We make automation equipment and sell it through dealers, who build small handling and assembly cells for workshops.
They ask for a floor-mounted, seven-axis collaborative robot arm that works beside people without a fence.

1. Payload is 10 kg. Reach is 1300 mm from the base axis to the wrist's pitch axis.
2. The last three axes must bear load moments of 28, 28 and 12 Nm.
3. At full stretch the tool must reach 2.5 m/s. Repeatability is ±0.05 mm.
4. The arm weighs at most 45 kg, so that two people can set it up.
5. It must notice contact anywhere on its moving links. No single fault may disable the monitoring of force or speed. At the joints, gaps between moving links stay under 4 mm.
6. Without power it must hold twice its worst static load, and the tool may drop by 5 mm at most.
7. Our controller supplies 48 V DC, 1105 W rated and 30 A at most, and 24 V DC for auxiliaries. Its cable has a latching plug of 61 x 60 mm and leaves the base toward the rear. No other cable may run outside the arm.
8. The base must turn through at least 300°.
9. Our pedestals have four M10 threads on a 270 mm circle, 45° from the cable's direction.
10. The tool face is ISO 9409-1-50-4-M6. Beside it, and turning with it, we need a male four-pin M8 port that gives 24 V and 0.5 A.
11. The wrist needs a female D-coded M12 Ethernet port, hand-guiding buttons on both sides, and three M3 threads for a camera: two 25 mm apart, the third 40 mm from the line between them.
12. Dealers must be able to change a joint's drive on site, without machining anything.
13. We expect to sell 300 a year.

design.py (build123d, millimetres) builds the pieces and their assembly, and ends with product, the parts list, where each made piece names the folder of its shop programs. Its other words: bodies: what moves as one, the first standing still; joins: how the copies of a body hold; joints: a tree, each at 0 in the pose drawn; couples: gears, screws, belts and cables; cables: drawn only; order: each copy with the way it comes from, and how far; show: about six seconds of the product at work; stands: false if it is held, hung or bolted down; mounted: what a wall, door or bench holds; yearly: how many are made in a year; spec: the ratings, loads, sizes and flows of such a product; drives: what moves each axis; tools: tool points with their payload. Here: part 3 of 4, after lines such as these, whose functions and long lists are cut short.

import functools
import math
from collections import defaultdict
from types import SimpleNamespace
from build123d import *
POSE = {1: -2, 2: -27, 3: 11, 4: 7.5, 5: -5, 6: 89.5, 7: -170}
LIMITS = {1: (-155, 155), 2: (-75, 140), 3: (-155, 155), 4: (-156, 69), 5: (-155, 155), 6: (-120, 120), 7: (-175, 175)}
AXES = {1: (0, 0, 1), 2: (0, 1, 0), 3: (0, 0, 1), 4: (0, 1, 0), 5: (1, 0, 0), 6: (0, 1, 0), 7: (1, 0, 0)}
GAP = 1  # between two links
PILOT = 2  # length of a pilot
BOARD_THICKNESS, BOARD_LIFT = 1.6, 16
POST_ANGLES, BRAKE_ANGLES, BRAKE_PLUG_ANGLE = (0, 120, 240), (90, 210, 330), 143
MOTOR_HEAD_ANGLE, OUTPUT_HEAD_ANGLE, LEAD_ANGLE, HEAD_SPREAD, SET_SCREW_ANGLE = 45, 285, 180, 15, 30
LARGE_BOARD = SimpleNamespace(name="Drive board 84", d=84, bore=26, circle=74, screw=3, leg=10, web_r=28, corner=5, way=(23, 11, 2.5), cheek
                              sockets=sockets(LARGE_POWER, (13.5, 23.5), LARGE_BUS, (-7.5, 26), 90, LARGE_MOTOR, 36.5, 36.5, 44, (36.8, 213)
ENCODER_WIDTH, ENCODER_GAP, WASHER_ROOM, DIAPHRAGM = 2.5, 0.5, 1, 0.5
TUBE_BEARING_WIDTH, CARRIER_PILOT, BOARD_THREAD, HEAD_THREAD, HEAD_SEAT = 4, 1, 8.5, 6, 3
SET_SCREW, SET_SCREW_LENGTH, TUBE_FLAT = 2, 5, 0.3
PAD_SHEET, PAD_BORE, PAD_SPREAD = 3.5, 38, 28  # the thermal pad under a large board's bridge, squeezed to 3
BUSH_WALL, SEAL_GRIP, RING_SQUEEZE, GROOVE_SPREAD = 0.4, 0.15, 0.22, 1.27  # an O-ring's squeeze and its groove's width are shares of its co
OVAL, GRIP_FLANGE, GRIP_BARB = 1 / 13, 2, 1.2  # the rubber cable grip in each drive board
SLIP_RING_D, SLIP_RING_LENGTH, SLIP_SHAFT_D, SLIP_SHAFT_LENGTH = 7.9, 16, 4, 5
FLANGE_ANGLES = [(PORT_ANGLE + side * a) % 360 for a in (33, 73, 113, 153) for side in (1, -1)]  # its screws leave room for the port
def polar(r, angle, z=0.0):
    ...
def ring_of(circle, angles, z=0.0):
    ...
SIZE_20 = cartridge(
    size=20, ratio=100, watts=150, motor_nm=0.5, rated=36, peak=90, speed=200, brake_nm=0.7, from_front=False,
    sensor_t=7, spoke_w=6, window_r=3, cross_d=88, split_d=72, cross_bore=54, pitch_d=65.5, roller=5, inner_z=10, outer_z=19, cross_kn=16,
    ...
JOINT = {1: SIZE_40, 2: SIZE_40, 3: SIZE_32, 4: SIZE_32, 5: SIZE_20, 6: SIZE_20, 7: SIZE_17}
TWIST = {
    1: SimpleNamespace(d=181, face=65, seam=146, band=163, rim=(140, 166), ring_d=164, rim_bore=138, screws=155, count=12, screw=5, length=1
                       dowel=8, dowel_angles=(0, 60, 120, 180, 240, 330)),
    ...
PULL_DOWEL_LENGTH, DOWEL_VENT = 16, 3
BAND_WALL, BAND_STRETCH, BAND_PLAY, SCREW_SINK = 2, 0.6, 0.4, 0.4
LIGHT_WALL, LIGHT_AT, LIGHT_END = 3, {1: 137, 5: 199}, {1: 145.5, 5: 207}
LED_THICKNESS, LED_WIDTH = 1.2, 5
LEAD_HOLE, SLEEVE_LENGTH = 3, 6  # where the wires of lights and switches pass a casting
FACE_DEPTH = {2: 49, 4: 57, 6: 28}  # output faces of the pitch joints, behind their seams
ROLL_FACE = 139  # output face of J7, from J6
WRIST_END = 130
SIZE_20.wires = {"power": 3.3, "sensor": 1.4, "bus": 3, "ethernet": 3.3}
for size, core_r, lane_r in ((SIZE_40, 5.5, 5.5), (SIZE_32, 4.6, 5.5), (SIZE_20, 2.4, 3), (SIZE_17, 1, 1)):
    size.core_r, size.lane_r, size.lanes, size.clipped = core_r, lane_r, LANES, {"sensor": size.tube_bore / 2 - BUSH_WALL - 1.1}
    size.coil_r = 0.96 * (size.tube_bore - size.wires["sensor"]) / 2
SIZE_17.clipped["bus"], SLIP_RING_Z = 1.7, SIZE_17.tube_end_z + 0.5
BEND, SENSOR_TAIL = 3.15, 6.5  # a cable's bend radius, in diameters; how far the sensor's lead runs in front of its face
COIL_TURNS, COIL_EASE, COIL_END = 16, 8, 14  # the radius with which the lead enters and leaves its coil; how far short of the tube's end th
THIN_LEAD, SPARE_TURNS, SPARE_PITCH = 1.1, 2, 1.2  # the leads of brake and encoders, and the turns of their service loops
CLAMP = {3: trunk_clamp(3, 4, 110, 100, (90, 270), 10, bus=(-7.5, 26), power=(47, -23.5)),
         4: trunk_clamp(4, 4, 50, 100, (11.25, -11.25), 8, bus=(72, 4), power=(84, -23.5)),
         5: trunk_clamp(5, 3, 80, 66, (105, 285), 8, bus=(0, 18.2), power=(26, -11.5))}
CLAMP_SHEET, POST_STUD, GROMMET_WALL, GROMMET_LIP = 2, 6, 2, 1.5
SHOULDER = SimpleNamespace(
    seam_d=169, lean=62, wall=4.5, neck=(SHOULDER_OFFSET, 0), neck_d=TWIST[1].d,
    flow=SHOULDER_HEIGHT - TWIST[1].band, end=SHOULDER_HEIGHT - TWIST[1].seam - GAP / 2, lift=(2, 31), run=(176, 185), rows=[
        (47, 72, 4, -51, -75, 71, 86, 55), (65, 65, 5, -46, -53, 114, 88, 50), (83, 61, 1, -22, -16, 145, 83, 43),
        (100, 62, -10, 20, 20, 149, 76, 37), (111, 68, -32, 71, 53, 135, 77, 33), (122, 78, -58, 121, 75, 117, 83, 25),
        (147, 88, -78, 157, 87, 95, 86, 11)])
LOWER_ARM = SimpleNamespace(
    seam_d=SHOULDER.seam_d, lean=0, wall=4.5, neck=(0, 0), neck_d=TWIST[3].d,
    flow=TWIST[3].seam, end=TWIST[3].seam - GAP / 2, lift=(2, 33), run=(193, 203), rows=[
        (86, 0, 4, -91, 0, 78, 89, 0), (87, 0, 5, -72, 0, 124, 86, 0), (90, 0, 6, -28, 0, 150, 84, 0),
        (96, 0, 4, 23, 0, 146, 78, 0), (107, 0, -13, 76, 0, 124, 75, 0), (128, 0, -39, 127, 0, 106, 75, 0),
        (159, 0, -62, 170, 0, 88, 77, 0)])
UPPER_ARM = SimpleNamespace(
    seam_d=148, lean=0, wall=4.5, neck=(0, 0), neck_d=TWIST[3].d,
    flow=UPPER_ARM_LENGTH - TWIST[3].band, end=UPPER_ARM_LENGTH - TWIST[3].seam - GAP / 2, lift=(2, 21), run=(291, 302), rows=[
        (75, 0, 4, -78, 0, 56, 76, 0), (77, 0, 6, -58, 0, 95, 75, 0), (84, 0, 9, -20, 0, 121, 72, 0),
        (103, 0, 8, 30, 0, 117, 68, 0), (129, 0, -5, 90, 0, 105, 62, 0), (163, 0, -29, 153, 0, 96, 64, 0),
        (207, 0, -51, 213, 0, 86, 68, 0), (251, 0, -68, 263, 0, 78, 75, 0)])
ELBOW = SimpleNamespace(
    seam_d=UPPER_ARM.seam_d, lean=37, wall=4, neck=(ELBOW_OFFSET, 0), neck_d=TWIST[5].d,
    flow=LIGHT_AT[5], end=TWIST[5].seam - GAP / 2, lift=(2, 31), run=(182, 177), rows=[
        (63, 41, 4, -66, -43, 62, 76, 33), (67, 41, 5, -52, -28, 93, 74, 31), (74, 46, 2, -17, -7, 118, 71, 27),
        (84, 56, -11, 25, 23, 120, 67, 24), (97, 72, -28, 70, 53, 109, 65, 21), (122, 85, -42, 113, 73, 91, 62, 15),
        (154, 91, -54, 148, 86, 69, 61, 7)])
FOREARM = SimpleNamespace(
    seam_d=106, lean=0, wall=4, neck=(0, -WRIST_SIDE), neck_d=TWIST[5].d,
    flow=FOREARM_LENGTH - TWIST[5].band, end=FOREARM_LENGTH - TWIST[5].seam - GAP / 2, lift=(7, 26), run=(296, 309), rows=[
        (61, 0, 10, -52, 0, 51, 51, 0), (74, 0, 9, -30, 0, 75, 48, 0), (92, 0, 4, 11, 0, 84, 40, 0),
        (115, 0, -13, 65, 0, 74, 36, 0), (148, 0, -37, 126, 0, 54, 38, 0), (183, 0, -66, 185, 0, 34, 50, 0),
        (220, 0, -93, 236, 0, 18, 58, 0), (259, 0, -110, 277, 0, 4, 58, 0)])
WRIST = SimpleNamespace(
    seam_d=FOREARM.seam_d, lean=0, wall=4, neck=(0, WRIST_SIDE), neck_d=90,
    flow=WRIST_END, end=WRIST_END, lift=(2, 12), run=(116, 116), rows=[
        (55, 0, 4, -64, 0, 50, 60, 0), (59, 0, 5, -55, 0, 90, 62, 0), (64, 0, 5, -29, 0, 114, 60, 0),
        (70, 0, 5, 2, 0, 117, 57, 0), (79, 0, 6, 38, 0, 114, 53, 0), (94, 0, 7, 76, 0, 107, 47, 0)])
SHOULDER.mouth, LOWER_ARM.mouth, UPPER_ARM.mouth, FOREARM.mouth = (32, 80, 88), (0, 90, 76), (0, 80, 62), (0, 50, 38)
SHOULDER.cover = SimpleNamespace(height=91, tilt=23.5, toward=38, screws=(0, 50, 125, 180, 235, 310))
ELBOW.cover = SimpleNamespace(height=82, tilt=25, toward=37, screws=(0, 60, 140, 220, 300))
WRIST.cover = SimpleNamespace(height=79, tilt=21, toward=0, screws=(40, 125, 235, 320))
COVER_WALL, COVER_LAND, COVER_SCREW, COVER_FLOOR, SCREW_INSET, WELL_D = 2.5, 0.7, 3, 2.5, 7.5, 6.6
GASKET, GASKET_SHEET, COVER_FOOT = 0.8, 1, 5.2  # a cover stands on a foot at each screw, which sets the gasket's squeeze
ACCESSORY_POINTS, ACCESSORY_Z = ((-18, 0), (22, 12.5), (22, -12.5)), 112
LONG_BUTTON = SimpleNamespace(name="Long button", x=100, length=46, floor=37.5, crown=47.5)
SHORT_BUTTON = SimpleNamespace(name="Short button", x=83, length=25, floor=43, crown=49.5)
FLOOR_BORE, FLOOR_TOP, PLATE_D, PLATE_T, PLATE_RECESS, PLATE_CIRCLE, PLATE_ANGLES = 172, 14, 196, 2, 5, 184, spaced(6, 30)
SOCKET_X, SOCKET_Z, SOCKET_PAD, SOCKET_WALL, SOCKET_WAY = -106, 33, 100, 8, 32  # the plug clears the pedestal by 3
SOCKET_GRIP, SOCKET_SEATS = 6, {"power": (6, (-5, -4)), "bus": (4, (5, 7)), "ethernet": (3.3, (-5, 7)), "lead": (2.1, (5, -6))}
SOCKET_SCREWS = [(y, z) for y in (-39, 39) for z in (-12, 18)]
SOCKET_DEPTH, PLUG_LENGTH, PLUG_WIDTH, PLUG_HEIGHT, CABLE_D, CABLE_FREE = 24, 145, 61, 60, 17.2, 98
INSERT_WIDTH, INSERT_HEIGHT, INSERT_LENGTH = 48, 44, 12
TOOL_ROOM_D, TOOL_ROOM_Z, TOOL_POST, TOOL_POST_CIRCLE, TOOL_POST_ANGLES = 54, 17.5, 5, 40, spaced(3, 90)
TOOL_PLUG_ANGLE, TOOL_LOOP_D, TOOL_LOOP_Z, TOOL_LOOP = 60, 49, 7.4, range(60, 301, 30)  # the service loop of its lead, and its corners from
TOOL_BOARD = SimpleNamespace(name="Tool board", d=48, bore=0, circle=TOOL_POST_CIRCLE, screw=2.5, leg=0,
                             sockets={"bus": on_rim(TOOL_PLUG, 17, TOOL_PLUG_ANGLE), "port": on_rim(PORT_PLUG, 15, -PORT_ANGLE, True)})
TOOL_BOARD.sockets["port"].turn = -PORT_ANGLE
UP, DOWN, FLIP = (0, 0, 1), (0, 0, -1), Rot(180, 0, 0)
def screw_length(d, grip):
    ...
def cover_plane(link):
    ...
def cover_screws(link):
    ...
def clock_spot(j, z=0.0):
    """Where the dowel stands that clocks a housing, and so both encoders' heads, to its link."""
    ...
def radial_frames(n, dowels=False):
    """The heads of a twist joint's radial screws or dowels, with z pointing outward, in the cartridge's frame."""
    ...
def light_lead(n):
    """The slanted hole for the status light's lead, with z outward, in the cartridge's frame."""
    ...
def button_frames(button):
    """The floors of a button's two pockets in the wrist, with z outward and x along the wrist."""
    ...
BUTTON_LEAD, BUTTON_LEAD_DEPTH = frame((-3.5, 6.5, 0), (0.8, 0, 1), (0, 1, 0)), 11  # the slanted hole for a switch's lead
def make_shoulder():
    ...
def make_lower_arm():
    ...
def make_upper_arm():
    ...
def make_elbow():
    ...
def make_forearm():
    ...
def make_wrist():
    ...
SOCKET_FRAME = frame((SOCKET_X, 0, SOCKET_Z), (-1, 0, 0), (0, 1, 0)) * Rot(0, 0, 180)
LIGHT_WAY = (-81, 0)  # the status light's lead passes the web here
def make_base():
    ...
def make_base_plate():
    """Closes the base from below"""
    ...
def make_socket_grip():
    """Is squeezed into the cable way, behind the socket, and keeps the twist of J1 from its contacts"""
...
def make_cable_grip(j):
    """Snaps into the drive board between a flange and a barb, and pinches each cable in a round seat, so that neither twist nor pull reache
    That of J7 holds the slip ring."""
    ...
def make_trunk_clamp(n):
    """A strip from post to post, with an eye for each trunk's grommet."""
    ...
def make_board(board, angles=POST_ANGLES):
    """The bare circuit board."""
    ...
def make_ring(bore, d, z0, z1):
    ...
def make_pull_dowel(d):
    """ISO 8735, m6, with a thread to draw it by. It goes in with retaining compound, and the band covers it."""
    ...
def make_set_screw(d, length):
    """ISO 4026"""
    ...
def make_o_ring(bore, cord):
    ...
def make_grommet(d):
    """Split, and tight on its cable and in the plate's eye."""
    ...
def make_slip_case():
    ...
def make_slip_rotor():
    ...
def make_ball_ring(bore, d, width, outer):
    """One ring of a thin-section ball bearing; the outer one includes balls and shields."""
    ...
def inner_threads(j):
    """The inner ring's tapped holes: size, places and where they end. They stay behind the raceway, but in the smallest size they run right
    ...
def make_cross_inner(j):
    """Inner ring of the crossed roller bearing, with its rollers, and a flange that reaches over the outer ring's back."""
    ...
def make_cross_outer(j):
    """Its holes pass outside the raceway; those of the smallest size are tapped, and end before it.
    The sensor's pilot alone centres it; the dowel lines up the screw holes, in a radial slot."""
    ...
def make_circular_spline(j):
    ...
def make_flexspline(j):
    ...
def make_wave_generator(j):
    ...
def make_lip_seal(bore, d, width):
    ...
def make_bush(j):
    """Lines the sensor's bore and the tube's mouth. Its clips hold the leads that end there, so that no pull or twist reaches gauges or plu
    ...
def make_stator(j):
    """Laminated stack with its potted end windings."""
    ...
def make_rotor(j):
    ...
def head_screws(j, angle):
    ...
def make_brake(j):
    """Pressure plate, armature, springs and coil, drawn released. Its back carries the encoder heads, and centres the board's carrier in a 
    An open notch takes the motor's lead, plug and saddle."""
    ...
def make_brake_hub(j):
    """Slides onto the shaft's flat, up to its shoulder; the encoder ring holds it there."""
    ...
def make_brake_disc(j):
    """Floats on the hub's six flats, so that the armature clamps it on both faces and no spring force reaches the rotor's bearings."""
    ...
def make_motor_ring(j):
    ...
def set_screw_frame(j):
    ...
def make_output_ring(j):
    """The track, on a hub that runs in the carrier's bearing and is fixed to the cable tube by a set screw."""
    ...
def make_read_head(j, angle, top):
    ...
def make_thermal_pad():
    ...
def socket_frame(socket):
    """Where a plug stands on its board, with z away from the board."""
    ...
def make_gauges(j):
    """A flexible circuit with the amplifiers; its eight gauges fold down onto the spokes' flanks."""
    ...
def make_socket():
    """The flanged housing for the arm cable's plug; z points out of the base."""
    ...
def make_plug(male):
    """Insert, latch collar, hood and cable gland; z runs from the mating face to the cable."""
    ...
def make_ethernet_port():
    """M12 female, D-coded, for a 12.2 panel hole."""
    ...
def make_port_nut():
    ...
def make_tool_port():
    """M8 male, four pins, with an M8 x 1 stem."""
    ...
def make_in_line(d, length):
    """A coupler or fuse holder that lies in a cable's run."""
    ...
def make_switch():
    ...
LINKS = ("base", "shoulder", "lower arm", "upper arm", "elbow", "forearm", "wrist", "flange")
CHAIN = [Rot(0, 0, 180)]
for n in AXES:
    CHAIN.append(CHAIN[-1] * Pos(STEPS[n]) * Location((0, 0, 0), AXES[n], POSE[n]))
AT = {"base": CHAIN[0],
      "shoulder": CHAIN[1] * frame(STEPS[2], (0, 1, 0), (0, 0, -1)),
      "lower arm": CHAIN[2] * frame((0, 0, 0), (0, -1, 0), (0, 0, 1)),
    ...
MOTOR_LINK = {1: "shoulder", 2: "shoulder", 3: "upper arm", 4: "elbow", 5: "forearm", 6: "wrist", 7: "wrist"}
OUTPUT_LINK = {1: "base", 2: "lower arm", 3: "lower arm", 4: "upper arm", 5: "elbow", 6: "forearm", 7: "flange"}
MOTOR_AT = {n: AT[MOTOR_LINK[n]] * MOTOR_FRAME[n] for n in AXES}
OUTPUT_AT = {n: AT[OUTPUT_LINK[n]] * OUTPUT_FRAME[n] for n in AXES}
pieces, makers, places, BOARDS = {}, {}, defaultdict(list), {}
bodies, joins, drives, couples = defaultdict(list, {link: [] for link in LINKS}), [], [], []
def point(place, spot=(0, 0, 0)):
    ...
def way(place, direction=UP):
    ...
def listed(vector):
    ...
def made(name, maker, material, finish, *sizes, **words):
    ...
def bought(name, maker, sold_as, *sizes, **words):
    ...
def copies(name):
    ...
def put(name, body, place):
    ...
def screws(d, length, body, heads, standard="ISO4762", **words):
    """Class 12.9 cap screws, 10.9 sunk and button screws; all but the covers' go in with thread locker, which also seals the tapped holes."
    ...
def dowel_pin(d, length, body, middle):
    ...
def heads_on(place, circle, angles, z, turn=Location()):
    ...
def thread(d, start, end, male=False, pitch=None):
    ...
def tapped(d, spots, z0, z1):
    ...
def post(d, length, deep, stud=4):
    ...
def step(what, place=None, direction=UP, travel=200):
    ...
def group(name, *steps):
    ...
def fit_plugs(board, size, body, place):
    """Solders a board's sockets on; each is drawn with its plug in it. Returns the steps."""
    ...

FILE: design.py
def fit_cartridge(n):
    """Places the parts of joint n. Returns the steps that build it on the bench, and those that close it with its sensor.
    The round cup is meshed with the circular spline in plain view. The wave generator goes in last, turned by its shaft, which no brake holds yet."""
    j, fixed, moving, motor, output, rotor = JOINT[n], MOTOR_LINK[n], OUTPUT_LINK[n], MOTOR_AT[n], OUTPUT_AT[n], f"J{n} rotor"
    size, grams, steel = j.size, j.grams, {"material": "steel", "finish": "steel"}
    servo = f"frameless servo motor 48 V {j.watts} W {j.motor_nm} Nm, stator {j.stator_d} x {j.stack} with its magnet rotor"
    reducer = f"strain wave reducer set, cup type, size {size}, {j.ratio}:1"
    # A ring with the reducer's own bolt circle, as the suppliers of such sets grind them to order
    cross = f"crossed roller bearing {j.cross_bore} x {j.cross_d} x {j.race_z - j.sensor_t:g}, rollers {j.roller:g}, C0 {j.cross_kn} kN, sealed, with mounting holes"
    brake = f"spring-applied brake 24 V {j.brake_nm} Nm, {j.brake_d} x {j.brake_w}, with floating disc and hub"
    motor_encoder, output_encoder = (f"{kind} encoder 20 bit, absolute, ring {j.encoder_d} with read head" for kind in ("motor", "output"))
    keyed = motor * Rot(0, 0, SET_SCREW_ANGLE)

    def fixed_part(name, place=Location()):
        return put(name, fixed, motor * place)

    def rotor_part(name, place=Location()):
        return put(name, rotor, motor * place)

    def output_part(name, place=Location()):
        return put(name, moving, output * place)

    def ball_bearing(name, bore, d, width, turning, z, suffix="2Z"):
        sold_as = f"ball bearing {name}-{suffix}, {bore} x {d} x {width}"
        return [put(bought(f"Bearing {name} {ring}", make_ball_ring, sold_as, bore, d, width, ring == "outer", **steel), body, motor * Pos(0, 0, z))
                for ring, body in (("inner", turning), ("outer", fixed))]

    def o_ring(bore, body, z, inward):
        name = bought(f"O-ring {bore}x{j.cord:g}", make_o_ring, f"ORING {bore}x{j.cord:g}", bore, j.cord, material="rubber NBR")
        return put(name, body, motor * Pos(0, 0, z + inward * (1 - RING_SQUEEZE) * j.cord / 2))

    # Motor
    housing = fixed_part(made(f"Motor housing {size}", make_motor_housing, "aluminium 6061-T6", "aluminium", j))
    clock = dowel_pin(j.dowel, j.dowel_lengths[1], fixed, motor * Pos(clock_spot(j, j.mount_z)))
    plate = fixed_part(made(f"Front plate {size}", make_front_plate, "aluminium 6061-T6", "aluminium", j))
    shaft = rotor_part(made(f"Rotor shaft {size}", make_rotor_shaft, "alloy steel 42CrMo4", "steel", j))
    stator = fixed_part(bought(f"Stator {size}", make_stator, servo, j, material="steel", finish="copper", grams=grams["stator"]))
    magnets = rotor_part(bought(f"Rotor {size}", make_rotor, servo, j, grams=grams["rotor"], **steel))
    # The front bearing is pressed on both rings, which uses up a normal clearance; the wave washer takes out what is left of C3
    balls = [ball_bearing(j.ball_name, j.journal_d, j.ball_d, j.ball_w, rotor, z, "2Z/C3") for z in (j.front_bearing_z, j.rear_bearing_z)]
    # The wave generator's thrust pushes the rotor back by 0.2 at most, where the washer goes solid. Its waves are left out
    washer = fixed_part(bought(f"Wave washer {j.ball_d}", make_ring, f"nested wave spring washer for bearing bore {j.ball_d}, free height 2, fitted {WASHER_ROOM}, solid 0.8",
                               j.neck_d, j.ball_d - 0.4, 0, WASHER_ROOM, material="spring steel", finish="blackened steel"), Pos(0, 0, j.rear_bearing_z + j.ball_w))
    rubber = {"material": "rubber NBR", "finish": "black rubber"}
    shaft_seal = fixed_part(bought(f"Shaft seal {size}", make_lip_seal, f"lip seal {j.journal_d} x {j.seal_d} x {j.seal_w} NBR", j.journal_d, j.seal_d, j.seal_w, **rubber),
                            Pos(0, 0, j.plate_z - PILOT))
    # Gear and output; an O-ring closes each of the grease chamber's three fixed joints
    cam = rotor_part(bought(f"Wave generator {size}", make_wave_generator, reducer, j, grams=grams["cam"], **steel))
    tube_seal = rotor_part(bought(f"Tube seal {size}", make_lip_seal, f"lip seal {j.tube_d} x {j.tube_seal_d} x {j.seal_w} NBR", j.tube_d, j.tube_seal_d, j.seal_w, **rubber),
                           Pos(0, 0, j.cam_z))
    spline = fixed_part(bought(f"Circular spline {size}", make_circular_spline, reducer, j, grams=grams["spline"], **steel))
    cup = output_part(bought(f"Flexspline {size}", make_flexspline, reducer, j, grams=grams["cup"], **steel))
    inner = fixed_part(bought(f"Output bearing {size} inner", make_cross_inner, cross, j, grams=grams["inner"], **steel,
                              threads=[hole for d, spots, end in inner_threads(j) for hole in tapped(d, spots, j.race_z, end)]))
    outer = output_part(bought(f"Output bearing {size} outer", make_cross_outer, cross, j, grams=grams["outer"], **steel,
                               threads=tapped(j.screw, ring_of(j.out_circle, j.out_angles if j.from_front else []), j.sensor_t, j.inner_z - 1)))
    plate_ring, spline_ring = (o_ring(j.cross_bore, fixed, z, -1) for z in (j.plate_z, j.race_z))
    sensor_ring = o_ring(j.split_d, moving, j.sensor_t, 1)
    tie_z = j.mount_z - j.screw - 0.5
    ties = screws(j.screw, screw_length(j.screw, tie_z - j.race_z), fixed, heads_on(motor, j.spline_circle, j.tie_angles, tie_z))
    sensor = output_part(made(f"Torque sensor {size}", make_torque_sensor, "alloy steel 42CrMo4", "steel", j))
    gauges = output_part(bought(f"Gauges {size}", make_gauges, f"strain gauge set, two full bridges, each with its own amplifier and supply pin, ring {2 * j.gauge_r:g}", j,
                                material="FR4", finish="green plastic"))
    diaphragm = output_part(made(f"Diaphragm {size}", make_diaphragm, "rubber NBR", "black rubber", j))
    dowel = dowel_pin(j.dowel, j.dowel_lengths[0], moving, output * Pos(polar(j.out_circle / 2, j.dowel_angle, j.sensor_t / 2)))
    tube = put(made(f"Cable tube {size}", make_cable_tube, "stainless steel 304", "chrome", j), moving, keyed)
    bush = put(bought(f"Cable bush {size}", make_bush, f"flanged cable bush with lead clip for a {j.tube_bore} hole", j, material="PA6", finish="black plastic"), moving, motor)
    clamp = output_part(made(f"Clamp ring {size}", make_clamp_ring, "alloy steel 42CrMo4", "steel", j))
    boss_heads = (0, FLIP) if j.from_front else (j.floor_z + j.clamp_t,)
    boss_screws = screws(j.boss_screw, j.boss_length, moving, heads_on(output, j.boss_circle, j.boss_angles, *boss_heads))
    # Brake and encoders
    brake_threads = tapped(j.board.screw, ring_of(j.board.circle, POST_ANGLES), j.brake_end_z, j.brake_end_z - BOARD_THREAD)
    brake_threads += tapped(j.head_screw, head_screws(j, MOTOR_HEAD_ANGLE) + head_screws(j, OUTPUT_HEAD_ANGLE), j.brake_end_z, j.brake_end_z - HEAD_THREAD)
    coil = fixed_part(bought(f"Brake {size}", make_brake, brake, j, material="steel", finish="blackened steel", grams=grams["brake"], threads=brake_threads))
    disc = rotor_part(bought(f"Brake disc {size}", make_brake_disc, brake, j, grams=grams["disc"], **steel))
    hub = rotor_part(bought(f"Brake hub {size}", make_brake_hub, brake, j, grams=grams["hub"], **steel))
    brake_z = j.brake_end_z - j.brake_screw - 0.5
    brake_screws = screws(j.brake_screw, screw_length(j.brake_screw, brake_z - j.back_z), fixed, heads_on(motor, j.brake_circle, BRAKE_ANGLES, brake_z))
    chip = {"material": "PA6", "finish": "black plastic"}
    motor_ring = rotor_part(bought(f"Motor encoder ring {size}", make_motor_ring, motor_encoder, j, **steel))
    motor_head = fixed_part(bought(f"Motor encoder head {size}", make_read_head, motor_encoder, j, MOTOR_HEAD_ANGLE, j.shaft_end_z, **chip))
    key = set_screw_frame(j)
    output_ring = put(bought(f"Output encoder ring {size}", make_output_ring, output_encoder, j, **steel,
                             threads=[thread(SET_SCREW, point(key), point(key, (0, 0, TUBE_FLAT - SET_SCREW_LENGTH)))]), moving, keyed)
    set_screw = put(bought(f"Set screw M{SET_SCREW}x{SET_SCREW_LENGTH}", make_set_screw, f"ISO4026 M{SET_SCREW}x{SET_SCREW_LENGTH}", SET_SCREW, SET_SCREW_LENGTH), moving, keyed * key)
    output_head = fixed_part(bought(f"Output encoder head {size}", make_read_head, output_encoder, j, OUTPUT_HEAD_ANGLE, j.output_ring_z + ENCODER_WIDTH, **chip))
    encoder_screws = screws(j.head_screw, 8, fixed, [motor * Pos(s.X, s.Y, j.brake_end_z + HEAD_SEAT) for a in (MOTOR_HEAD_ANGLE, OUTPUT_HEAD_ANGLE) for s in head_screws(j, a)])
    tube_balls = ball_bearing(*j.tube_bearing, TUBE_BEARING_WIDTH, moving, j.tube_bearing_z)
    # Board
    saddle = fixed_part(made(f"Plug saddle {size}", make_plug_saddle, "PA12", "black plastic", j))
    carrier = fixed_part(made(f"Board carrier {size}", make_board_carrier, "aluminium 6061-T6", "aluminium", j))
    pads = [fixed_part(bought("Thermal pad", make_thermal_pad, f"self-adhesive thermal gap pad {PAD_SHEET} thick, 6 W/mK", material="silicone", finish="grey rubber"),
                       Pos(0, 0, j.tube_end_z))] if j.board is LARGE_BOARD else []
    board = fixed_part(made(j.board.name, make_board, "FR4", "green plastic", j.board), Pos(0, 0, j.board_z))
    board_screws = screws(j.board.screw, screw_length(j.board.screw, BOARD_LIFT + BOARD_THICKNESS), fixed,
                          heads_on(motor, j.board.circle, POST_ANGLES, j.board_z + BOARD_THICKNESS))
    BOARDS[n] = board

    joins.extend([a, b, "press"] for a, b in ((balls[0][0], shaft), (balls[1][0], shaft), (balls[0][1], plate), (shaft_seal, plate), (tube_seal, cam), (cam, shaft),
                                              (tube_balls[0], output_ring), (dowel, sensor), (clock, housing)))
    joins.extend([a, b, "glue"] for a, b in ((stator, housing), (magnets, shaft), (tube, sensor), (gauges, sensor), (diaphragm, sensor), (bush, sensor),
                                             (motor_ring, shaft), (saddle, housing), *((pad, carrier) for pad in pads)))
    drives.append({"joint": f"J{n}", "by": [stator, magnets], "rated": j.rated, "peak": j.peak, "speed": j.speed, "brake": True})
    couples.append({"follows": rotor, "drive": f"J{n}", "ratio": j.ratio if fixed == LINKS[n] else -j.ratio, "between": [cam, cup], "unit": True})

    def from_front(what):
        return step(what, motor, DOWN)

    def from_back(what):
        return step(what, motor, UP)

    # The wave generator is pressed on while the shaft's other end stands on the anvil
    aside = [group(f"rotor {n}", step(shaft), from_back(magnets), from_front(balls[0]), from_back(balls[1])),
             group(f"plate {n}", step(plate), from_front(shaft_seal), from_front(plate_ring)),
             group(f"cam {n}", step(cam), from_front(tube_seal)),
             group(f"motor {n}", step(housing), from_back(clock), from_front(washer), from_front(stator), from_front(f"@rotor {n}"), from_front(f"@plate {n}"),
                   from_front(f"@cam {n}")),
             group(f"carrier {n}", step(output_ring), from_back(tube_balls), from_back(carrier), *map(from_back, pads)),
             group(f"board {n}", *fit_plugs(board, j.board, fixed, motor * Pos(0, 0, j.board_z)))]
    front = [step(sensor), from_front(gauges), from_back(diaphragm), from_front(dowel), from_back(sensor_ring), from_back(tube), from_front(bush)]
    # Brake and encoders are plugged in while the board is held above its carrier, on their service loops; it then comes down on the motor's plug
    back = [from_back(f"@motor {n}"), from_back(ties), from_back([coil, disc, hub]), from_back(brake_screws), from_back(motor_ring),
            step(saddle, motor, polar(1, LEAD_ANGLE), 40), from_back([motor_head, output_head]), from_back(encoder_screws),
            from_back(f"@carrier {n}"), from_back(f"@board {n}"), from_back(board_screws)]
    locking = step(set_screw, keyed * key, travel=60)
    if not j.from_front:
        gear = [from_back(cup), from_back(clamp), from_back(boss_screws), from_back([inner, outer]), from_back(spline_ring), from_back(spline)]
        return [*aside, group(f"cartridge {n}", *front, *gear, *back, locking)], []
    # The sensor of J7 hides the cartridge's own screws. So its gear is closed without it, with the tapped ring tacked into the cup
    joins.append([clamp, cup, "glue"])
    gear = [step([inner, outer]), from_back(spline_ring), from_back(spline), from_back(cup), from_back(clamp)]
    return ([*aside, group(f"sensor {n}", *front), group(f"cartridge {n}", *gear, *back, *fit_slip_ring(n, tube))],
            [from_front(f"@sensor {n}"), from_front(boss_screws), locking])


def snap_grip(n, name):
    grip = put(made(name, make_cable_grip, "rubber NBR", "black rubber", JOINT[n]), MOTOR_LINK[n], MOTOR_AT[n] * Pos(0, 0, JOINT[n].board_z))
    joins.append([grip, BOARDS[n], "snap"])
    return grip


def fit_grip(n):
    """Goes in when the harness has been threaded, with the joint at mid range; the cables enter its seats from the rim."""
    return step(snap_grip(n, f"Cable grip {JOINT[n].board.bore} x {len(JOINT[n].wires)}"), MOTOR_AT[n])


def fit_slip_ring(n, tube):
    """Its case sits in the board's grip. The cable tube turns its rotor through a rubber sleeve."""
    j, place = JOINT[n], MOTOR_AT[n] * Pos(0, 0, SLIP_RING_Z)
    sold_as, grip = f"capsule slip ring {SLIP_RING_D} x {SLIP_RING_LENGTH}, 12 gold rings of 1 A", snap_grip(n, "Slip ring grip")
    case = put(bought("Slip ring case", make_slip_case, sold_as, material="stainless steel 304", finish="steel", grams=3), MOTOR_LINK[n], place)
    rotor = put(bought("Slip ring rotor", make_slip_rotor, sold_as, material="PA6", finish="black plastic", grams=1), OUTPUT_LINK[n], place)
    bore, d = SLIP_SHAFT_D - 0.1, j.tube_bore + 0.2
    driver = put(bought("Slip ring sleeve", make_ring, f"silicone sleeve {bore:g} x {d:g} x 4", bore, d, -SLIP_SHAFT_LENGTH, 4 - SLIP_SHAFT_LENGTH,
                        material="silicone", finish="black rubber"), OUTPUT_LINK[n], place)
    joins.extend([[case, grip, "press"], [driver, rotor, "press"], [driver, tube, "press"]])
    return [step(grip, place), step([case, rotor], place), step(driver, place, DOWN)]


def fit_clamp(n, way_in=None):
    """The trunks to the next joint are fitted with it. way_in: how it passes a cover's opening, if it can't come straight."""
    clamp, body, motor = CLAMP[n], MOTOR_LINK[n], MOTOR_AT[n]
    posts = [put(post(clamp.screw, clamp.length, 8, POST_STUD), body, motor * Pos(s.X, s.Y, clamp.z - clamp.length)) for s in clamp.posts]
    plate = put(made(f"Trunk clamp J{n}", make_trunk_clamp, "aluminium 5052-H32", "aluminium", n), body, motor * Pos(0, 0, clamp.z))
    grommets = [put(bought(f"Grommet {d:g}", make_grommet, f"split strain relief grommet for a {d:g} cable and a {d + 2 * GROMMET_WALL:g} hole", d,
                           material="rubber NBR", finish="black rubber"), body, motor * Pos(s.X, s.Y, clamp.z)) for d, s in clamp.eyes.values()]
    joins.extend([grommet, plate, "snap"] for grommet in grommets)
    bolts = screws(clamp.screw, 8, body, [motor * Pos(s.X, s.Y, clamp.z + CLAMP_SHEET) for s in clamp.posts])
    coming = {"put": [f"@clamp {n}"], "path": [listed(way(motor, move)) for move in way_in]} if way_in else step(f"@clamp {n}", motor)
    return group(f"clamp {n}", step(plate), step(grommets, motor, travel=20)), [step(posts, motor), coming, step(bolts, motor)]


def bolt_output(n):
    """The cartridge goes onto the pilot in its output link, and is screwed down past its gear."""
    j = JOINT[n]
    bolts = screws(j.screw, screw_length(j.screw, j.outer_z), OUTPUT_LINK[n], heads_on(OUTPUT_AT[n], j.out_circle, j.out_angles, j.outer_z))
    return [step(f"@cartridge {n}", MOTOR_AT[n]), step(bolts, MOTOR_AT[n])]


def bolt_housing(n, aside=0):
    """aside: how far the screws' heads keep off their axes while they pass a cover's rim."""
    j, motor = JOINT[n], MOTOR_AT[n]
    head_z = j.mount_z + j.mount_web
    length = screw_length(j.mount_screw, head_z - j.race_z)
    bolts = screws(j.mount_screw, length, MOTOR_LINK[n], heads_on(motor, j.spline_circle, j.mount_angles, head_z))
    dodge = {"put": bolts, "path": [listed(way(motor, move)) for move in ((0, 0, length + 2), (0, aside, 0), (0, 0, 150))]}
    return [dodge if aside else step(bolts, motor), fit_grip(n)]


def fit_seam_seal(n, d, z, carrier):
    seal = put(made(f"Seam seal {d}", make_seam_seal, "foam", "#2a2c2e rubber", d), OUTPUT_LINK[n], OUTPUT_AT[n] * Pos(0, 0, z - GAP / 2))
    joins.append([seal, carrier, "glue"])
    return step(seal, MOTOR_AT[n])


def fit_band(name, body, place, d, wall, width, carrier):
    band = put(made(name, make_band, "silicone", BAND_GREY, d, wall, width), body, place)
    joins.append([band, carrier, "snap"])
    return {"put": [band], "in_place": "opened"}


def fit_sleeve(body, hole, carrier):
    """Lines a hole in a casting for a pair of wires."""
    lining = put(bought("Lead sleeve", make_ring, f"silicone sleeve 2.2 x {LEAD_HOLE + 0.1} x {SLEEVE_LENGTH}", 2.2, LEAD_HOLE + 0.1, -SLEEVE_LENGTH, 0,
                        material="silicone", finish="black rubber"), body, hole)
    joins.append([lining, carrier, "press"])
    return step(lining, hole, travel=30)


def fit_light(n, carrier):
    t, body = TWIST[n], OUTPUT_LINK[n]
    bore = t.d - 2 * LIGHT_WALL + 0.1
    ring = put(made(f"Light ring {t.d}", make_light_ring, "acrylic", "#39424e plastic", n), body, OUTPUT_AT[n] * Pos(0, 0, LIGHT_AT[n] - t.face))
    strip = put(bought(f"LED ring {t.d}", make_ring, f"LED flex strip 24 V 2 W, {LED_WIDTH} wide, closed to a ring of {bore:.0f}", bore, bore + 2 * LED_THICKNESS, 0, LED_WIDTH,
                       material="FR4", finish="white plastic"), body, OUTPUT_AT[n] * Pos(0, 0, LIGHT_END[n] - LED_WIDTH - 0.25 - t.face))
    joins.extend([[ring, carrier, "glue"], [strip, carrier, "glue"]])
    return [fit_sleeve(body, OUTPUT_AT[n] * light_lead(n) * Pos(0, 0, -LEAD_HOLE / 2 - 0.1), carrier), step(ring, MOTOR_AT[n]), step(strip, MOTOR_AT[n])]


def fit_twist(n, below, above):
    """Cartridge and mount ring go into the link below; the link above, which was reamed with this ring, slides over them and is pinned and screwed under its band."""
    t, body, motor = TWIST[n], MOTOR_LINK[n], MOTOR_AT[n]
    ring = put(made(f"Mount ring {t.ring_d}", make_mount_ring, "aluminium 6061-T6", "aluminium", n), body, motor)
    steps = [*fit_cartridge(n)[0], fit_seam_seal(n, t.d, t.seam - t.face, below), *bolt_output(n), step(ring, motor), *bolt_housing(n)]
    if n in CLAMP:
        clamp, clamping = fit_clamp(n)
        steps += [clamp, *clamping]
    steps.append(step(above, motor, travel=170))
    for head in (motor * place for place in radial_frames(n, dowels=True)):
        pin = put(bought(f"Pull dowel {t.dowel}x{PULL_DOWEL_LENGTH}", make_pull_dowel, f"dowel pin with inside thread, ISO 8735 {t.dowel} m6 x {PULL_DOWEL_LENGTH}", t.dowel,
                         material="steel", finish="steel"), body, head)
        joins.extend([[pin, ring, "press"], [pin, above, "press"]])
        steps.append(step(pin, head, travel=40))
    for head in (motor * place for place in radial_frames(n)):
        steps.append(step(screws(t.screw, t.length, body, [head], "ISO10642"), head, travel=40))
    width = t.band - t.seam - GAP / 2 - BAND_PLAY
    return [*steps, fit_band(f"Band J{n}", body, motor * Pos(0, 0, t.seam + GAP / 2 - t.face), t.d, BAND_WALL, width, above)]


def fit_cover(body, link, carrier, cover):
    """Its screws go in dry, at 0.3 Nm, as thread locker cracks PC-ABS. Their holes are blind, and the gasket keeps them under tension."""
    place, title = AT[body] * cover_plane(link).location, body.capitalize()
    gasket = put(made(f"{title} gasket", make_cover_gasket, "rubber NBR", "#8d8f8e rubber", link), body, place)
    bolts = screws(COVER_SCREW, 8, body, [place * Pos(s.X, s.Y, GASKET + COVER_FLOOR) for s in cover_screws(link)], finish=BRIGHT)
    return [step(gasket, place), step(cover, place), step(bolts, place)]


def cast_link(body, maker):
    """AZ91E weighs 1.81 g/cm3, so the seven castings come to 9.4 kg."""
    return put(made(body.capitalize(), maker, "magnesium AZ91E", SHELL_WHITE), body, AT[body])


def dome(body, link, maker):
    return put(made(f"{body.capitalize()} cover", maker, "PC-ABS", COVER_WHITE), body, AT[body] * cover_plane(link).location)


SHELL_WHITE, COVER_WHITE, BAND_GREY, BRIGHT = "#f4f4f2 paint", "#e9e9e5 plastic", "#d9d9d5 plastic", "zinc steel"
base, shoulder, lower_arm, upper_arm, elbow, forearm, wrist = (
    cast_link(body, maker) for body, maker in zip(LINKS, (make_base, make_shoulder, make_lower_arm, make_upper_arm, make_elbow, make_forearm, make_wrist)))

# Base and J1
SOCKET_AT, black = AT["base"] * SOCKET_FRAME, {"material": "PA6-GF30", "finish": "#262628 plastic"}
socket = put(bought("Socket", make_socket, "flanged socket for the arm cable, 48 V 40 A with signal contacts", grams=140, **black), "base", SOCKET_AT)
socket_grip = put(made("Socket grip", make_socket_grip, "rubber NBR", "black rubber"), "base", SOCKET_AT * Pos(0, 0, -SOCKET_WALL + 0.5))
joins.append([socket_grip, base, "press"])
order = [step(base), step(socket_grip, SOCKET_AT, travel=40), step(socket, SOCKET_AT), step(screws(4, 12, "base", [SOCKET_AT * Pos(*s, 6) for s in SOCKET_SCREWS]), SOCKET_AT),
         *fit_light(1, base), *fit_twist(1, base, shoulder)]

# J2: the lower arm takes its cartridge on the bench
order += [*fit_cartridge(2)[0], group("lower arm", step(lower_arm), fit_seam_seal(2, LOWER_ARM.seam_d, FACE_DEPTH[2], lower_arm), *bolt_output(2)),
          step("@lower arm", MOTOR_AT[2], DOWN, 250), *bolt_housing(2), *fit_cover("shoulder", SHOULDER, shoulder, dome("shoulder", SHOULDER, make_shoulder_cover))]

# J3 and J4: the elbow takes its trunk clamp on the bench
order += fit_twist(3, lower_arm, upper_arm)
elbow_clamp, elbow_clamping = fit_clamp(4, [(0, 0, 3), (-60, 10, 0), (0, 0, 120)])
order += [*fit_cartridge(4)[0], fit_seam_seal(4, UPPER_ARM.seam_d, FACE_DEPTH[4], upper_arm), *bolt_output(4),
          elbow_clamp, group("elbow", step(elbow), *elbow_clamping), step("@elbow", MOTOR_AT[4]), *bolt_housing(4, aside=0.5),
          *fit_cover("elbow", ELBOW, elbow, dome("elbow", ELBOW, make_elbow_cover))]

# J5 and J6
COLLAR_BAND = TWIST[5].seam - GAP / 2 - LIGHT_END[5] - BAND_PLAY
order += [*fit_light(5, elbow),
          fit_band("Collar band J5", "elbow", OUTPUT_AT[5] * Pos(0, 0, LIGHT_END[5] + BAND_PLAY + COLLAR_BAND - TWIST[5].face) * FLIP, TWIST[5].d, LIGHT_WALL, COLLAR_BAND, elbow),
          *fit_twist(5, elbow, forearm),
          *fit_cartridge(6)[0], fit_seam_seal(6, FOREARM.seam_d, FACE_DEPTH[6], forearm), *bolt_output(6), step(wrist, MOTOR_AT[6]), *bolt_housing(6)]

# J7 is screwed in from the front, before its sensor closes it; its set screw is reached through the cover's opening
roll, (roll_bench, roll_closing) = JOINT[7], fit_cartridge(7)
roll_screws = screws(roll.mount_screw, screw_length(roll.mount_screw, roll.mount_z - roll.inner_z), "wrist",
                     heads_on(MOTOR_AT[7], roll.spline_circle, roll.mount_angles, roll.inner_z, FLIP))
order += [*roll_bench, step("@cartridge 7", MOTOR_AT[7], DOWN), step(roll_screws, MOTOR_AT[7], DOWN), *roll_closing]

# Tool flange: its board is plugged in while it is held off, on the service loop
TOOL_BOARD_AT, PORT_AT = AT["flange"] * Pos(0, 0, TOOL_ROOM_Z - TOOL_POST) * FLIP, AT["flange"] * PORT_FRAME
TOOL_BOARD_ANGLES = [-a for a in TOOL_POST_ANGLES]
flange = put(made("Tool flange", make_tool_flange, "aluminium 7075-T6", "#a3a19c nickel"), "flange", AT["flange"])
tool_posts = [put(post(TOOL_BOARD.screw, TOOL_POST, 4), "flange", place) for place in heads_on(TOOL_BOARD_AT, TOOL_POST_CIRCLE, TOOL_BOARD_ANGLES, -TOOL_POST)]
tool_board = put(made(TOOL_BOARD.name, make_board, "FR4", "green plastic", TOOL_BOARD, TOOL_BOARD_ANGLES), "flange", TOOL_BOARD_AT)
tool_screws = screws(TOOL_BOARD.screw, 5, "flange", heads_on(TOOL_BOARD_AT, TOOL_POST_CIRCLE, TOOL_BOARD_ANGLES, BOARD_THICKNESS))
nickel = {"material": "brass", "finish": "nickel"}
tool_port = put(bought("Tool port", make_tool_port, "M8 panel connector, male, 4 pins, 24 V 2 A", threads=[thread(8, (0, 0, 0), (0, 0, -10), True, 1)], **nickel), "flange", PORT_AT)
flange_screws = screws(roll.screw, screw_length(roll.screw, FLANGE_HEAD_Z + roll.sensor_t), "flange", heads_on(AT["flange"], roll.out_circle, FLANGE_ANGLES, FLANGE_HEAD_Z),
                       finish=BRIGHT)

order += [group("tool board", *fit_plugs(tool_board, TOOL_BOARD, "flange", TOOL_BOARD_AT)),
          group("flange", step(flange), step(tool_port, PORT_AT), step(tool_posts, TOOL_BOARD_AT), step("@tool board", TOOL_BOARD_AT), step(tool_screws, TOOL_BOARD_AT),
                fit_seam_seal(7, WRIST.neck_d, ROLL_FACE - WRIST_END - GAP / 2, flange)),
          step("@flange", AT["flange"]), step(flange_screws, AT["flange"])]

# Teaching buttons
for button in (LONG_BUTTON, SHORT_BUTTON):
    for place in (AT["wrist"] * floor for floor in button_frames(button)):
        switch = put(bought("Teach switch", make_switch, "sealed tactile switch 6 x 6 x 3, 24 V 50 mA", **black), "wrist", place)
        cap = put(made(button.name, make_button, "silicone", "#e2e2dc plastic", button), "wrist", place)
        joins.extend([[switch, wrist, "glue"], [cap, wrist, "press"]])
        order += [fit_sleeve("wrist", place * BUTTON_LEAD, wrist), step(switch, place, travel=40), step(cap, place, travel=40)]

# Wrist cover, with the Ethernet port and the accessory threads
ETHERNET_AT, wrist_cover = AT["wrist"] * ETHERNET_FRAME, dome("wrist", WRIST, make_wrist_cover)
ethernet = put(bought("Ethernet port", make_ethernet_port, "M12 panel connector, female, D-coded", threads=[thread(12, (0, 0, 0), (0, 0, -8), True, 1)], **nickel), "wrist", ETHERNET_AT)
port_nut = put(bought("Port nut", make_port_nut, "panel nut M12 x 1", threads=[thread(12, (0, 0, 0), (0, 0, 3), pitch=1)], **nickel), "wrist", ETHERNET_AT * Pos(0, 0, -COVER_WALL - 3))
inserts = [put(bought("Insert M3x5", make_ring, "INSERT M3x5", 3, 4, -5, 0), "wrist", AT["wrist"] * Pos(*spot, ACCESSORY_Z)) for spot in ACCESSORY_POINTS]
joins.extend([insert, wrist_cover, "press"] for insert in inserts)  # melted in, and held by their knurl
order += [group("wrist cover", step(wrist_cover), step(inserts, AT["wrist"]), step(ethernet, ETHERNET_AT), step(port_nut, ETHERNET_AT, DOWN, 20)),
          *fit_cover("wrist", WRIST, wrist, "@wrist cover")]

# Base plate and arm cable
plate = put(made("Base plate", make_base_plate, "aluminium 5052-H32", "aluminium"), "base", AT["base"] * Pos(0, 0, PLATE_RECESS - PLATE_T))
plate_screws = screws(4, 8, "base", heads_on(AT["base"], PLATE_CIRCLE, PLATE_ANGLES, PLATE_RECESS - PLATE_T, FLIP), "ISO7380")
NEAR_PLUG_AT = SOCKET_AT * Pos(0, 0, SOCKET_DEPTH - INSERT_LENGTH)
FAR_PLUG_AT = NEAR_PLUG_AT * Pos(0, PLUG_HEIGHT / 2 - SOCKET_Z, 2 * PLUG_LENGTH + CABLE_FREE) * Rot(0, 180, 0)  # lies level with the base's underside
plugs = [put(bought(name, make_plug, f"latching {name.lower()} of the arm cable, 48 V 40 A with signal contacts", male, grams=260, **black), "base", place)
         for name, male, place in (("Plug", True, NEAR_PLUG_AT), ("Coupling", False, FAR_PLUG_AT))]
joins.append([plugs[0], socket, "press"])
order += [step(plate, AT["base"], DOWN, 30), step(plate_screws, AT["base"], DOWN, 30), step(plugs[0], SOCKET_AT, travel=40), step(plugs[1], AT["base"], travel=80)]

hinges = [{"name": f"J{n}", "type": "hinge", "on": LINKS[n - 1], "moves": LINKS[n], "at": listed(point(OUTPUT_AT[n], (0, 0, JOINT[n].roller_z))),
           "axis": list(way(CHAIN[n], AXES[n])), "range": [limit - POSE[n] for limit in LIMITS[n]]} for n in AXES]
hinges += [{"name": f"J{n} rotor", "type": "hinge", "on": MOTOR_LINK[n], "moves": f"J{n} rotor", "at": listed(point(MOTOR_AT[n], (0, 0, JOINT[n].stack_z))),
            "axis": list(way(CHAIN[n], AXES[n]))} for n in AXES]


# ================================================================ harness

COLOURS = {"power": "red rubber", "sensor": "yellow rubber", "bus": "grey rubber", "ethernet": "green rubber", "lead": "black rubber"}
# The trunks' corners in the links that they cross, and how far in front of a joint's output face each turns into its tube
WAYS = {"shoulder": {"power": [(100, 55, 85)], "bus": [(105, 95, 60), (55, 53, 131)], "ethernet": [(108, 76, 68), (31, 9, 125)]},
        "lower arm": {"power": [(97, 22, 69)], "bus": [(107, -13, 71)], "ethernet": [(98, -1, 75)]},
        "upper arm": {"power": [(85, -12, 95)], "bus": [(89, -8, 78)], "ethernet": [(190, 0, 36), (67, -1, 88)]},
        "elbow": {"power": [], "bus": [], "ethernet": [(-8, 37, 99), (109, 62, 27)]},
        "forearm": {"power": [(190, 0, -8), (105, 7, 35)], "bus": [(195, 7, -30), (90, -4, 37)], "ethernet": [(200, 0, -22), (81, -20, 44)]},
        "wrist": {"ethernet": [(5, -37, 100), (5, -45, 47), (-41, -29, 45), (-41, 29, 45), (-22, 38, 76)]}}
TURNS = {"power": {1: 36, 2: 27, 3: 48, 4: 25, 5: 48, 6: 13}, "bus": {1: 25, 2: 11, 3: 48, 4: 10, 5: 44, 6: 25}, "ethernet": {1: 25, 2: 16, 3: 67, 4: 14, 5: 66, 6: 17}}
BUS_OVER = (45, 20, 155)  # where the bus crosses the power loop of J4, on its way down to the clamp
cables = []


def bent(radius, *corners):
    """The way through corners (body, point), each rounded, as a list of (body, point, heading)."""
    spots = [corner[1] for corner in corners]
    ways = [(b - a).normalized() for a, b in zip(spots, spots[1:])]
    through = [(corners[0][0], spots[0], ways[0])]
    for (body, spot), before, after in zip(corners[1:], ways, ways[1:]):
        turn = math.radians(before.get_angle(after))
        if turn < 0.02:
            through.append((body, spot, before))
            continue
        start, inward, count = spot - before * radius * math.tan(turn / 2), (after - before * math.cos(turn)).normalized(), math.ceil(turn / 0.6)
        for a in (turn * k / count for k in range(count + 1)):
            through.append((body, start + (before * math.sin(a) + inward * (1 - math.cos(a))) * radius, before * math.cos(a) + inward * math.sin(a)))
    return [*through, (corners[-1][0], spots[-1], ways[-1])]


def cable(kind, d, *through):
    cables.append({"d": d, "finish": COLOURS[kind], "through": [[body, listed(spot), listed(heading)] for body, spot, heading in through]})


def lay(kind, d, *corners):
    """A cable through corners, each bent to a little over three diameters."""
    cable(kind, d, *bent(BEND * d, *corners))


def lay_pair(across, *corners):
    """Two wires side by side."""
    for kind, side in (("power", 1), ("lead", -1)):
        lay(kind, 1, *((body, spot + across * 0.55 * side) for body, spot in corners))


def inside(body, *spot):
    return body, point(AT[body], spot)


def on_motor(n, *spot):
    return MOTOR_LINK[n], point(MOTOR_AT[n], Vector(*spot))


def on_output(n, *spot):
    return OUTPUT_LINK[n], point(MOTOR_AT[n], Vector(*spot))


def in_tube(n, kind, z):
    j = JOINT[n]
    r = j.clipped.get(kind, j.core_r) if z < j.race_z else j.core_r if z < j.tube_end_z else j.lane_r
    return (on_output if z < j.race_z or j.from_front else on_motor)(n, polar(r, j.lanes[kind], z))


def lead_end(board_at, socket, out=0.0):
    """Where a lead leaves its plug, or so far out along its way."""
    size = socket.plug
    return point(board_at * socket_frame(socket), (size.length / 2 + out, 0, size.height / 2) if size.flat else (0, 0, size.height + out))


def plug(n, role, out=0.0):
    return MOTOR_LINK[n], lead_end(MOTOR_AT[n] * Pos(0, 0, JOINT[n].board_z), JOINT[n].board.sockets[role], out)


def from_grip(n, kind):
    """Through the board's grip and over to its plug: in an arch, or the power cable in a flat loop."""
    j = JOINT[n]
    top, radius, role = j.board_z + BOARD_THICKNESS, BEND * j.wires[kind], f"{kind} tube"
    grip = in_tube(n, kind, j.board_z - GRIP_BARB)
    if kind == "ethernet":
        return [grip, in_tube(n, kind, CLAMP[n].z + radius if n in (3, 5) else top + GRIP_FLANGE + BEND * j.wires["power"])]
    socket = j.board.sockets[role]
    if kind == "power":
        rise = top + GRIP_FLANGE + radius
        return [grip, in_tube(n, kind, rise), on_motor(n, *j.board.loop, rise), plug(n, role, j.board.loop[0] - socket.x - socket.plug.length / 2), plug(n, role)]
    out = max(radius, j.board.arch)
    return [grip, in_tube(n, kind, top + socket.plug.height + out), plug(n, role, out), plug(n, role)]


def through_joint(n, kind):
    """A trunk, from before the output face through the tube. It twists over its whole free length, back to the last grip or clamp."""
    j = JOINT[n]
    return [*(in_tube(n, kind, z) for z in (-TURNS[kind][n], j.tube_z, j.tube_end_z - COIL_END)), *from_grip(n, kind)]


def leaving(n, kind):
    """From the plug on the link's side of a board, and through the clamp's grommet if the trunk goes on to twist."""
    if kind == "ethernet":
        return []
    j, role = JOINT[n], f"{kind} link"
    if n not in CLAMP:
        return [plug(n, role), plug(n, role, BEND * j.wires[kind] + 1)]
    (d, eye), socket = CLAMP[n].eyes[kind], j.board.sockets[role]
    reach = BEND * d + CLAMP_SHEET / 2 + GROMMET_LIP
    out = eye.X - socket.x - socket.plug.length / 2 if socket.plug.flat else BEND * d + 1
    if CLAMP[n].z > j.board_z:
        return [plug(n, role), plug(n, role, out), on_motor(n, eye.X, eye.Y, CLAMP[n].z + CLAMP_SHEET / 2 + reach)]
    over = [] if socket.plug.flat else [on_motor(n, *BUS_OVER)]
    return [plug(n, role), plug(n, role, out), *over, *(on_motor(n, eye.X, eye.Y, CLAMP[n].z + CLAMP_SHEET / 2 + side * reach) for side in (1, -1))]


def from_socket(kind):
    return [("base", point(SOCKET_AT, (*SOCKET_SEATS[kind][1], z))) for z in (0, -SOCKET_WALL - 3)]


def trunk(kind):
    """The way of a trunk cable from the socket to the wrist, in legs that end at the drive boards."""
    def across(body):
        return [inside(body, *spot) for spot in WAYS[body][kind]]

    return [[*from_socket(kind), *through_joint(1, kind)],
            [*leaving(1, kind), *across("shoulder"), *leaving(2, kind)[::-1]],
            [*through_joint(2, kind)[::-1], *across("lower arm"), *through_joint(3, kind)],
            *([*leaving(n, kind), *across(MOTOR_LINK[n]), *through_joint(n + 1, kind)] for n in CLAMP)]


def coiled(n):
    """The sensor's lead in the tube, laid out flat and wrapped round the trunks. The joint's travel winds the coil up or down
    by 1/37 at most, and twists the lead by less than 60 degrees a metre."""
    j = JOINT[n]
    count, ease = 6 * COIL_TURNS, Vector(0, COIL_EASE)
    first, last = Vector(0, j.tube_z) + ease * 2, Vector(math.tau * j.coil_r * COIL_TURNS, j.tube_end_z - COIL_END) - ease
    between = [spot for spot in (first + (last - first) * k / count for k in range(count)) if COIL_EASE + 2 < spot.X < last.X - COIL_EASE - 2]
    through = []
    for _, spot, heading in bent(COIL_EASE, *((None, spot) for spot in (first - ease, first, *between, last, last + ease)))[1:-1]:
        angle = j.lanes["sensor"] + math.degrees(spot.X / j.coil_r)
        on = on_output if spot.X < last.X / 2 else on_motor
        through.append((*on(n, polar(j.coil_r, angle, spot.Y)), way(MOTOR_AT[n], polar(heading.X, angle + 90, heading.Y))))
    return through


def lay_spare(kind, n, role, toward, start=None):
    """A thin lead that rises into its plug under the board out of a service loop, which lets the board be held 40 above its seat.
    toward: the direction that the loop lies in. start: where it comes from along the brake's back; without one, out of the brake itself."""
    j, r, socket = JOINT[n], BEND * THIN_LEAD, JOINT[n].board.sockets[role]
    level, side = j.brake_end_z + r + 2, polar(1, toward)
    across, through = Vector(UP).cross(side), []
    for back in range(360 * SPARE_TURNS + (90 if start else 0), -1, -45):
        c, s = math.cos(math.radians(back)), math.sin(math.radians(back))
        spot = Vector(socket.x, socket.y, level - r * s) + side * r * (1 - c) + across * SPARE_PITCH * back / 360
        through.append((*on_motor(n, spot), way(MOTOR_AT[n], (Vector(0, 0, c) - side * s - across * SPARE_PITCH / (math.tau * r)).normalized())))
    body, spot, heading = through[0]
    cable(kind, THIN_LEAD, (body, spot - heading * (start or r + 2), heading), *through, (*plug(n, role), way(MOTOR_AT[n])))


# The way into a link: the piece that closes it, a place in its opening, and the direction out.
WAY_IN = {"shoulder": ("@lower arm", (10, 10, 95), DOWN), "upper arm": ("@cartridge 4", (10, 0, 96), DOWN),
          "elbow": ("Elbow gasket-1", (19, 18, 119), cover_plane(ELBOW).z_dir), "forearm": ("@cartridge 6", (12, 0, 62), DOWN),
          "wrist": ("Wrist gasket-1", (-38, 0, 75), cover_plane(WRIST).z_dir)}


def in_line(name, sold_as, d, length, start, end, share):
    """Puts a part into the straight run between two corners, where its cable holds it. Returns the part's two ends."""
    body, heading = start[0], (end[1] - start[1]).normalized()
    middle = start[1] + (end[1] - start[1]) * share
    part = put(bought(name, make_in_line, sold_as, d, length, **black), body, Plane(middle, z_dir=heading).location)
    closing, opening, outward = WAY_IN[body]
    path = [listed(point(AT[body], opening) - middle), listed(way(AT[body], outward) * 120)]
    order.insert(next(k for k, done in enumerate(order) if closing in done.get("put", [])), {"put": [part], "path": path})
    return (body, middle - heading * length / 2), (body, middle + heading * length / 2)


# The Ethernet cable parts between any two boards but those of J2 and J3, and under the wrist's cover, where a service loop round J6
# lets the cover be lifted by 100 first. COUPLERS: in which leg, behind which corner, and how far on toward the next.
run, COUPLERS = [], {2: (0, 0.6), 4: (0, 0.5), 5: (0, 0.38), 6: (0, 0.6), 7: (2, 0.5)}
port_leg = [*(inside("wrist", *spot) for spot in WAYS["wrist"]["ethernet"]), *(("wrist", point(ETHERNET_AT, (0, 0, z))) for z in (-18, -8))]
for n, leg in enumerate([*trunk("ethernet"), port_leg], 1):
    if n in COUPLERS:
        k, share = COUPLERS[n]
        near, far = in_line("Ethernet coupler", "latching in-line connector pair, 4 crimped pins, shielded", 8, 24, *leg[k:k + 2], share)
        lay("ethernet", SIZE_20.wires["ethernet"], *run, *leg[:k + 1], near)
        run, leg = [], [far, *leg[k + 1:]]
    run += leg
lay("ethernet", SIZE_20.wires["ethernet"], *run)

for kind in ("power", "bus"):
    for n, leg in enumerate(trunk(kind), 1):
        if (kind, n) == ("power", 5):
            near, far = in_line("Fuse", "in-line holder with 5 x 20 fuse, T 10 A, 125 V DC", 10, 34, *leg[:2], 0.5)
            lay(kind, JOINT[n].wires[kind], leg[0], near)
            leg = [far, *leg[1:]]
        lay(kind, JOINT[n].wires[kind], *leg)
lay("power", SIZE_20.wires["power"], plug(6, "power link"), plug(7, "power link", 22), plug(7, "power link"))
lay("bus", SIZE_20.wires["bus"], plug(6, "bus link"), plug(6, "bus link", 10), inside("wrist", 26, 20, 93), plug(7, "bus link", 10), plug(7, "bus link"))

for n, j in JOINT.items():
    lay("power", j.lead_d, on_motor(n, polar(j.lead_r - 0.6, LEAD_ANGLE, j.rear_bearing_z - 1)), plug(n, "motor"))
    lay_spare("lead", n, "brake", BRAKE_PLUG_ANGLE - 20)
    for role, angle in (("motor encoder", MOTOR_HEAD_ANGLE), ("output encoder", OUTPUT_HEAD_ANGLE)):
        socket = j.board.sockets[role]
        to_head = polar(j.head_r + SPARE_TURNS * SPARE_PITCH, angle + HEAD_SPREAD + 12) - Vector(socket.x, socket.y)
        lay_spare("sensor", n, role, math.degrees(math.atan2(to_head.Y, to_head.X)), to_head.length - BEND * THIN_LEAD)
    d = j.wires["sensor"]
    tail = [*(on_output(n, polar(j.gauge_r, j.lanes["sensor"], z)) for z in (-0.8, -SENSOR_TAIL)), in_tube(n, "sensor", -SENSOR_TAIL), in_tube(n, "sensor", j.tube_z + 3)]
    if j.from_front:
        lay("sensor", d, *tail, *(in_tube(n, "sensor", z) for z in (j.race_z, SLIP_RING_Z - SLIP_SHAFT_LENGTH)))
    else:
        cable("sensor", d, *bent(BEND * d, *tail), *coiled(n), *bent(BEND * d, *from_grip(n, "sensor")))

# The tool's lead lies in a service loop in the flange, and runs to the slip ring. The ring's case has a lead to each of three plugs.
tool_socket, loop_z = TOOL_BOARD.sockets["bus"], TOOL_ROOM_Z - TOOL_POST - TOOL_LOOP_Z
lay("bus", roll.wires["bus"], *(("flange", lead_end(TOOL_BOARD_AT, tool_socket, out)) for out in (0, 4)),
    *(("flange", point(TOOL_BOARD_AT, spot)) for spot in ring_of(TOOL_LOOP_D, [TOOL_PLUG_ANGLE + a for a in TOOL_LOOP], loop_z)),
    *(in_tube(7, "bus", z) for z in (-TOOL_LOOP_Z, roll.tube_z + 3, roll.race_z, SLIP_RING_Z - SLIP_SHAFT_LENGTH)))
lay("lead", 2, ("flange", lead_end(TOOL_BOARD_AT, TOOL_BOARD.sockets["port"])), ("flange", point(PORT_AT, (0, 0, -10))))
for kind, d, out in (("sensor", roll.wires["sensor"], 4.6), ("bus", roll.wires["bus"], 8.2), ("power", THIN_LEAD, 6)):
    socket = roll.board.sockets[f"{kind} tube"]
    outward = polar(1, 0) if socket.plug.flat else Vector(socket.x, socket.y).normalized()
    root = outward * SLIP_RING_D / 2 + Vector(0, 0, SLIP_RING_Z + SLIP_RING_LENGTH - 1.2)
    detour = [on_motor(7, root + outward * (roll.board.d / 2 - 6))] if socket.plug.flat else []
    lay("lead" if socket.plug.flat else kind, d, on_motor(7, root), *detour, plug(7, f"{kind} tube", out), plug(7, f"{kind} tube"))

for button in (LONG_BUTTON, SHORT_BUTTON):
    for floor in button_frames(button):
        hole, side = AT["wrist"] * floor * BUTTON_LEAD, math.copysign(1, floor.position.Y)
        across = [inside("wrist", 48, -16, 88)] if side < 0 else []
        lay_pair(way(hole, (0, 1, 0)), *(("wrist", point(hole, spot)) for spot in ((-3.5, 0, 2), (0, 0, 2), (0, 0, -BUTTON_LEAD_DEPTH - 1.5))),
                 inside("wrist", 60, 33 * side, 72), *across, inside("wrist", 34, 30, 74), plug(7, "aux", 4.5), plug(7, "aux"))
BASE_LIGHT, ELBOW_LIGHT = (OUTPUT_AT[n] * light_lead(n) for n in (1, 5))
lay_pair(way(BASE_LIGHT, (1, 0, 0)), ("base", point(BASE_LIGHT)), ("base", point(BASE_LIGHT, (0, 0, -9))),
         inside("base", *LIGHT_WAY, 90), inside("base", *LIGHT_WAY, SOCKET_Z + SOCKET_SEATS["lead"][1][1]), *from_socket("lead")[::-1])
lay_pair(way(ELBOW_LIGHT, (1, 0, 0)), ("elbow", point(ELBOW_LIGHT)), ("elbow", point(ELBOW_LIGHT, (0, 0, -20))),
         inside("elbow", 117, 55, 54), inside("elbow", 47, 52, 96), plug(4, "aux", 18), plug(4, "aux"))
cable("lead", CABLE_D, *(("base", point(end, (0, 0, PLUG_LENGTH)), way(NEAR_PLUG_AT)) for end in (NEAR_PLUG_AT, FAR_PLUG_AT)))

if __name__ == "__main__":
    assembly = Compound(children=[
        *copies("Base"),  # Base
        *copies("Shoulder"),  # Shoulder
        *copies("Lower arm"),  # Lower arm
        *copies("Upper arm"),  # Upper arm
        *copies("Elbow"),  # Elbow
        *copies("Forearm"),  # Forearm
        *copies("Wrist"),  # Wrist
        *copies("Band J1"),  # Band J1
        *copies("Band J3"),  # Band J3
        *copies("Band J5"),  # Band J5
        *copies("Base plate"),  # Base plate
        *copies("Board carrier 17"),  # Board carrier 17
        *copies("Board carrier 20"),  # Board carrier 20
        *copies("Board carrier 32"),  # Board carrier 32
        *copies("Board carrier 40"),  # Board carrier 40
        *copies("Cable grip 12 x 4"),  # Cable grip 12 x 4
        *copies("Cable grip 26 x 4"),  # Cable grip 26 x 4
        *copies("Cable tube 17"),  # Cable tube 17
        *copies("Cable tube 20"),  # Cable tube 20
        *copies("Cable tube 32"),  # Cable tube 32
        *copies("Cable tube 40"),  # Cable tube 40
        *copies("Clamp ring 17"),  # Clamp ring 17
        *copies("Clamp ring 20"),  # Clamp ring 20
        *copies("Clamp ring 32"),  # Clamp ring 32
        *copies("Clamp ring 40"),  # Clamp ring 40
        *copies("Collar band J5"),  # Collar band J5
        *copies("Diaphragm 17"),  # Diaphragm 17
        *copies("Diaphragm 20"),  # Diaphragm 20
        *copies("Diaphragm 32"),  # Diaphragm 32
        *copies("Diaphragm 40"),  # Diaphragm 40
        *copies("Drive board 46"),  # Drive board 46
        *copies("Drive board 84"),  # Drive board 84
        *copies("Elbow cover"),  # Elbow cover
        *copies("Elbow gasket"),  # Elbow gasket
        *copies("Front plate 17"),  # Front plate 17
        *copies("Front plate 20"),  # Front plate 20
        *copies("Front plate 32"),  # Front plate 32
        *copies("Front plate 40"),  # Front plate 40
        *copies("Light ring 117"),  # Light ring 117
        *copies("Light ring 181"),  # Light ring 181
        *copies("Long button"),  # Long button
        *copies("Motor housing 17"),  # Motor housing 17
        *copies("Motor housing 20"),  # Motor housing 20
        *copies("Motor housing 32"),  # Motor housing 32
        *copies("Motor housing 40"),  # Motor housing 40
        *copies("Mount ring 104"),  # Mount ring 104
        *copies("Mount ring 140"),  # Mount ring 140
        *copies("Mount ring 164"),  # Mount ring 164
        *copies("Plug saddle 17"),  # Plug saddle 17
        *copies("Plug saddle 20"),  # Plug saddle 20
        *copies("Plug saddle 32"),  # Plug saddle 32
        *copies("Plug saddle 40"),  # Plug saddle 40
        *copies("Rotor shaft 17"),  # Rotor shaft 17
        *copies("Rotor shaft 20"),  # Rotor shaft 20
        *copies("Rotor shaft 32"),  # Rotor shaft 32
        *copies("Rotor shaft 40"),  # Rotor shaft 40
        *copies("Seam seal 106"),  # Seam seal 106
        *copies("Seam seal 117"),  # Seam seal 117
        *copies("Seam seal 148"),  # Seam seal 148
        *copies("Seam seal 155"),  # Seam seal 155
        *copies("Seam seal 169"),  # Seam seal 169
        *copies("Seam seal 181"),  # Seam seal 181
        *copies("Seam seal 90"),  # Seam seal 90
        *copies("Short button"),  # Short button
        *copies("Shoulder cover"),  # Shoulder cover
        *copies("Shoulder gasket"),  # Shoulder gasket
        *copies("Slip ring grip"),  # Slip ring grip
        *copies("Socket grip"),  # Socket grip
        *copies("Tool board"),  # Tool board
        *copies("Tool flange"),  # Tool flange
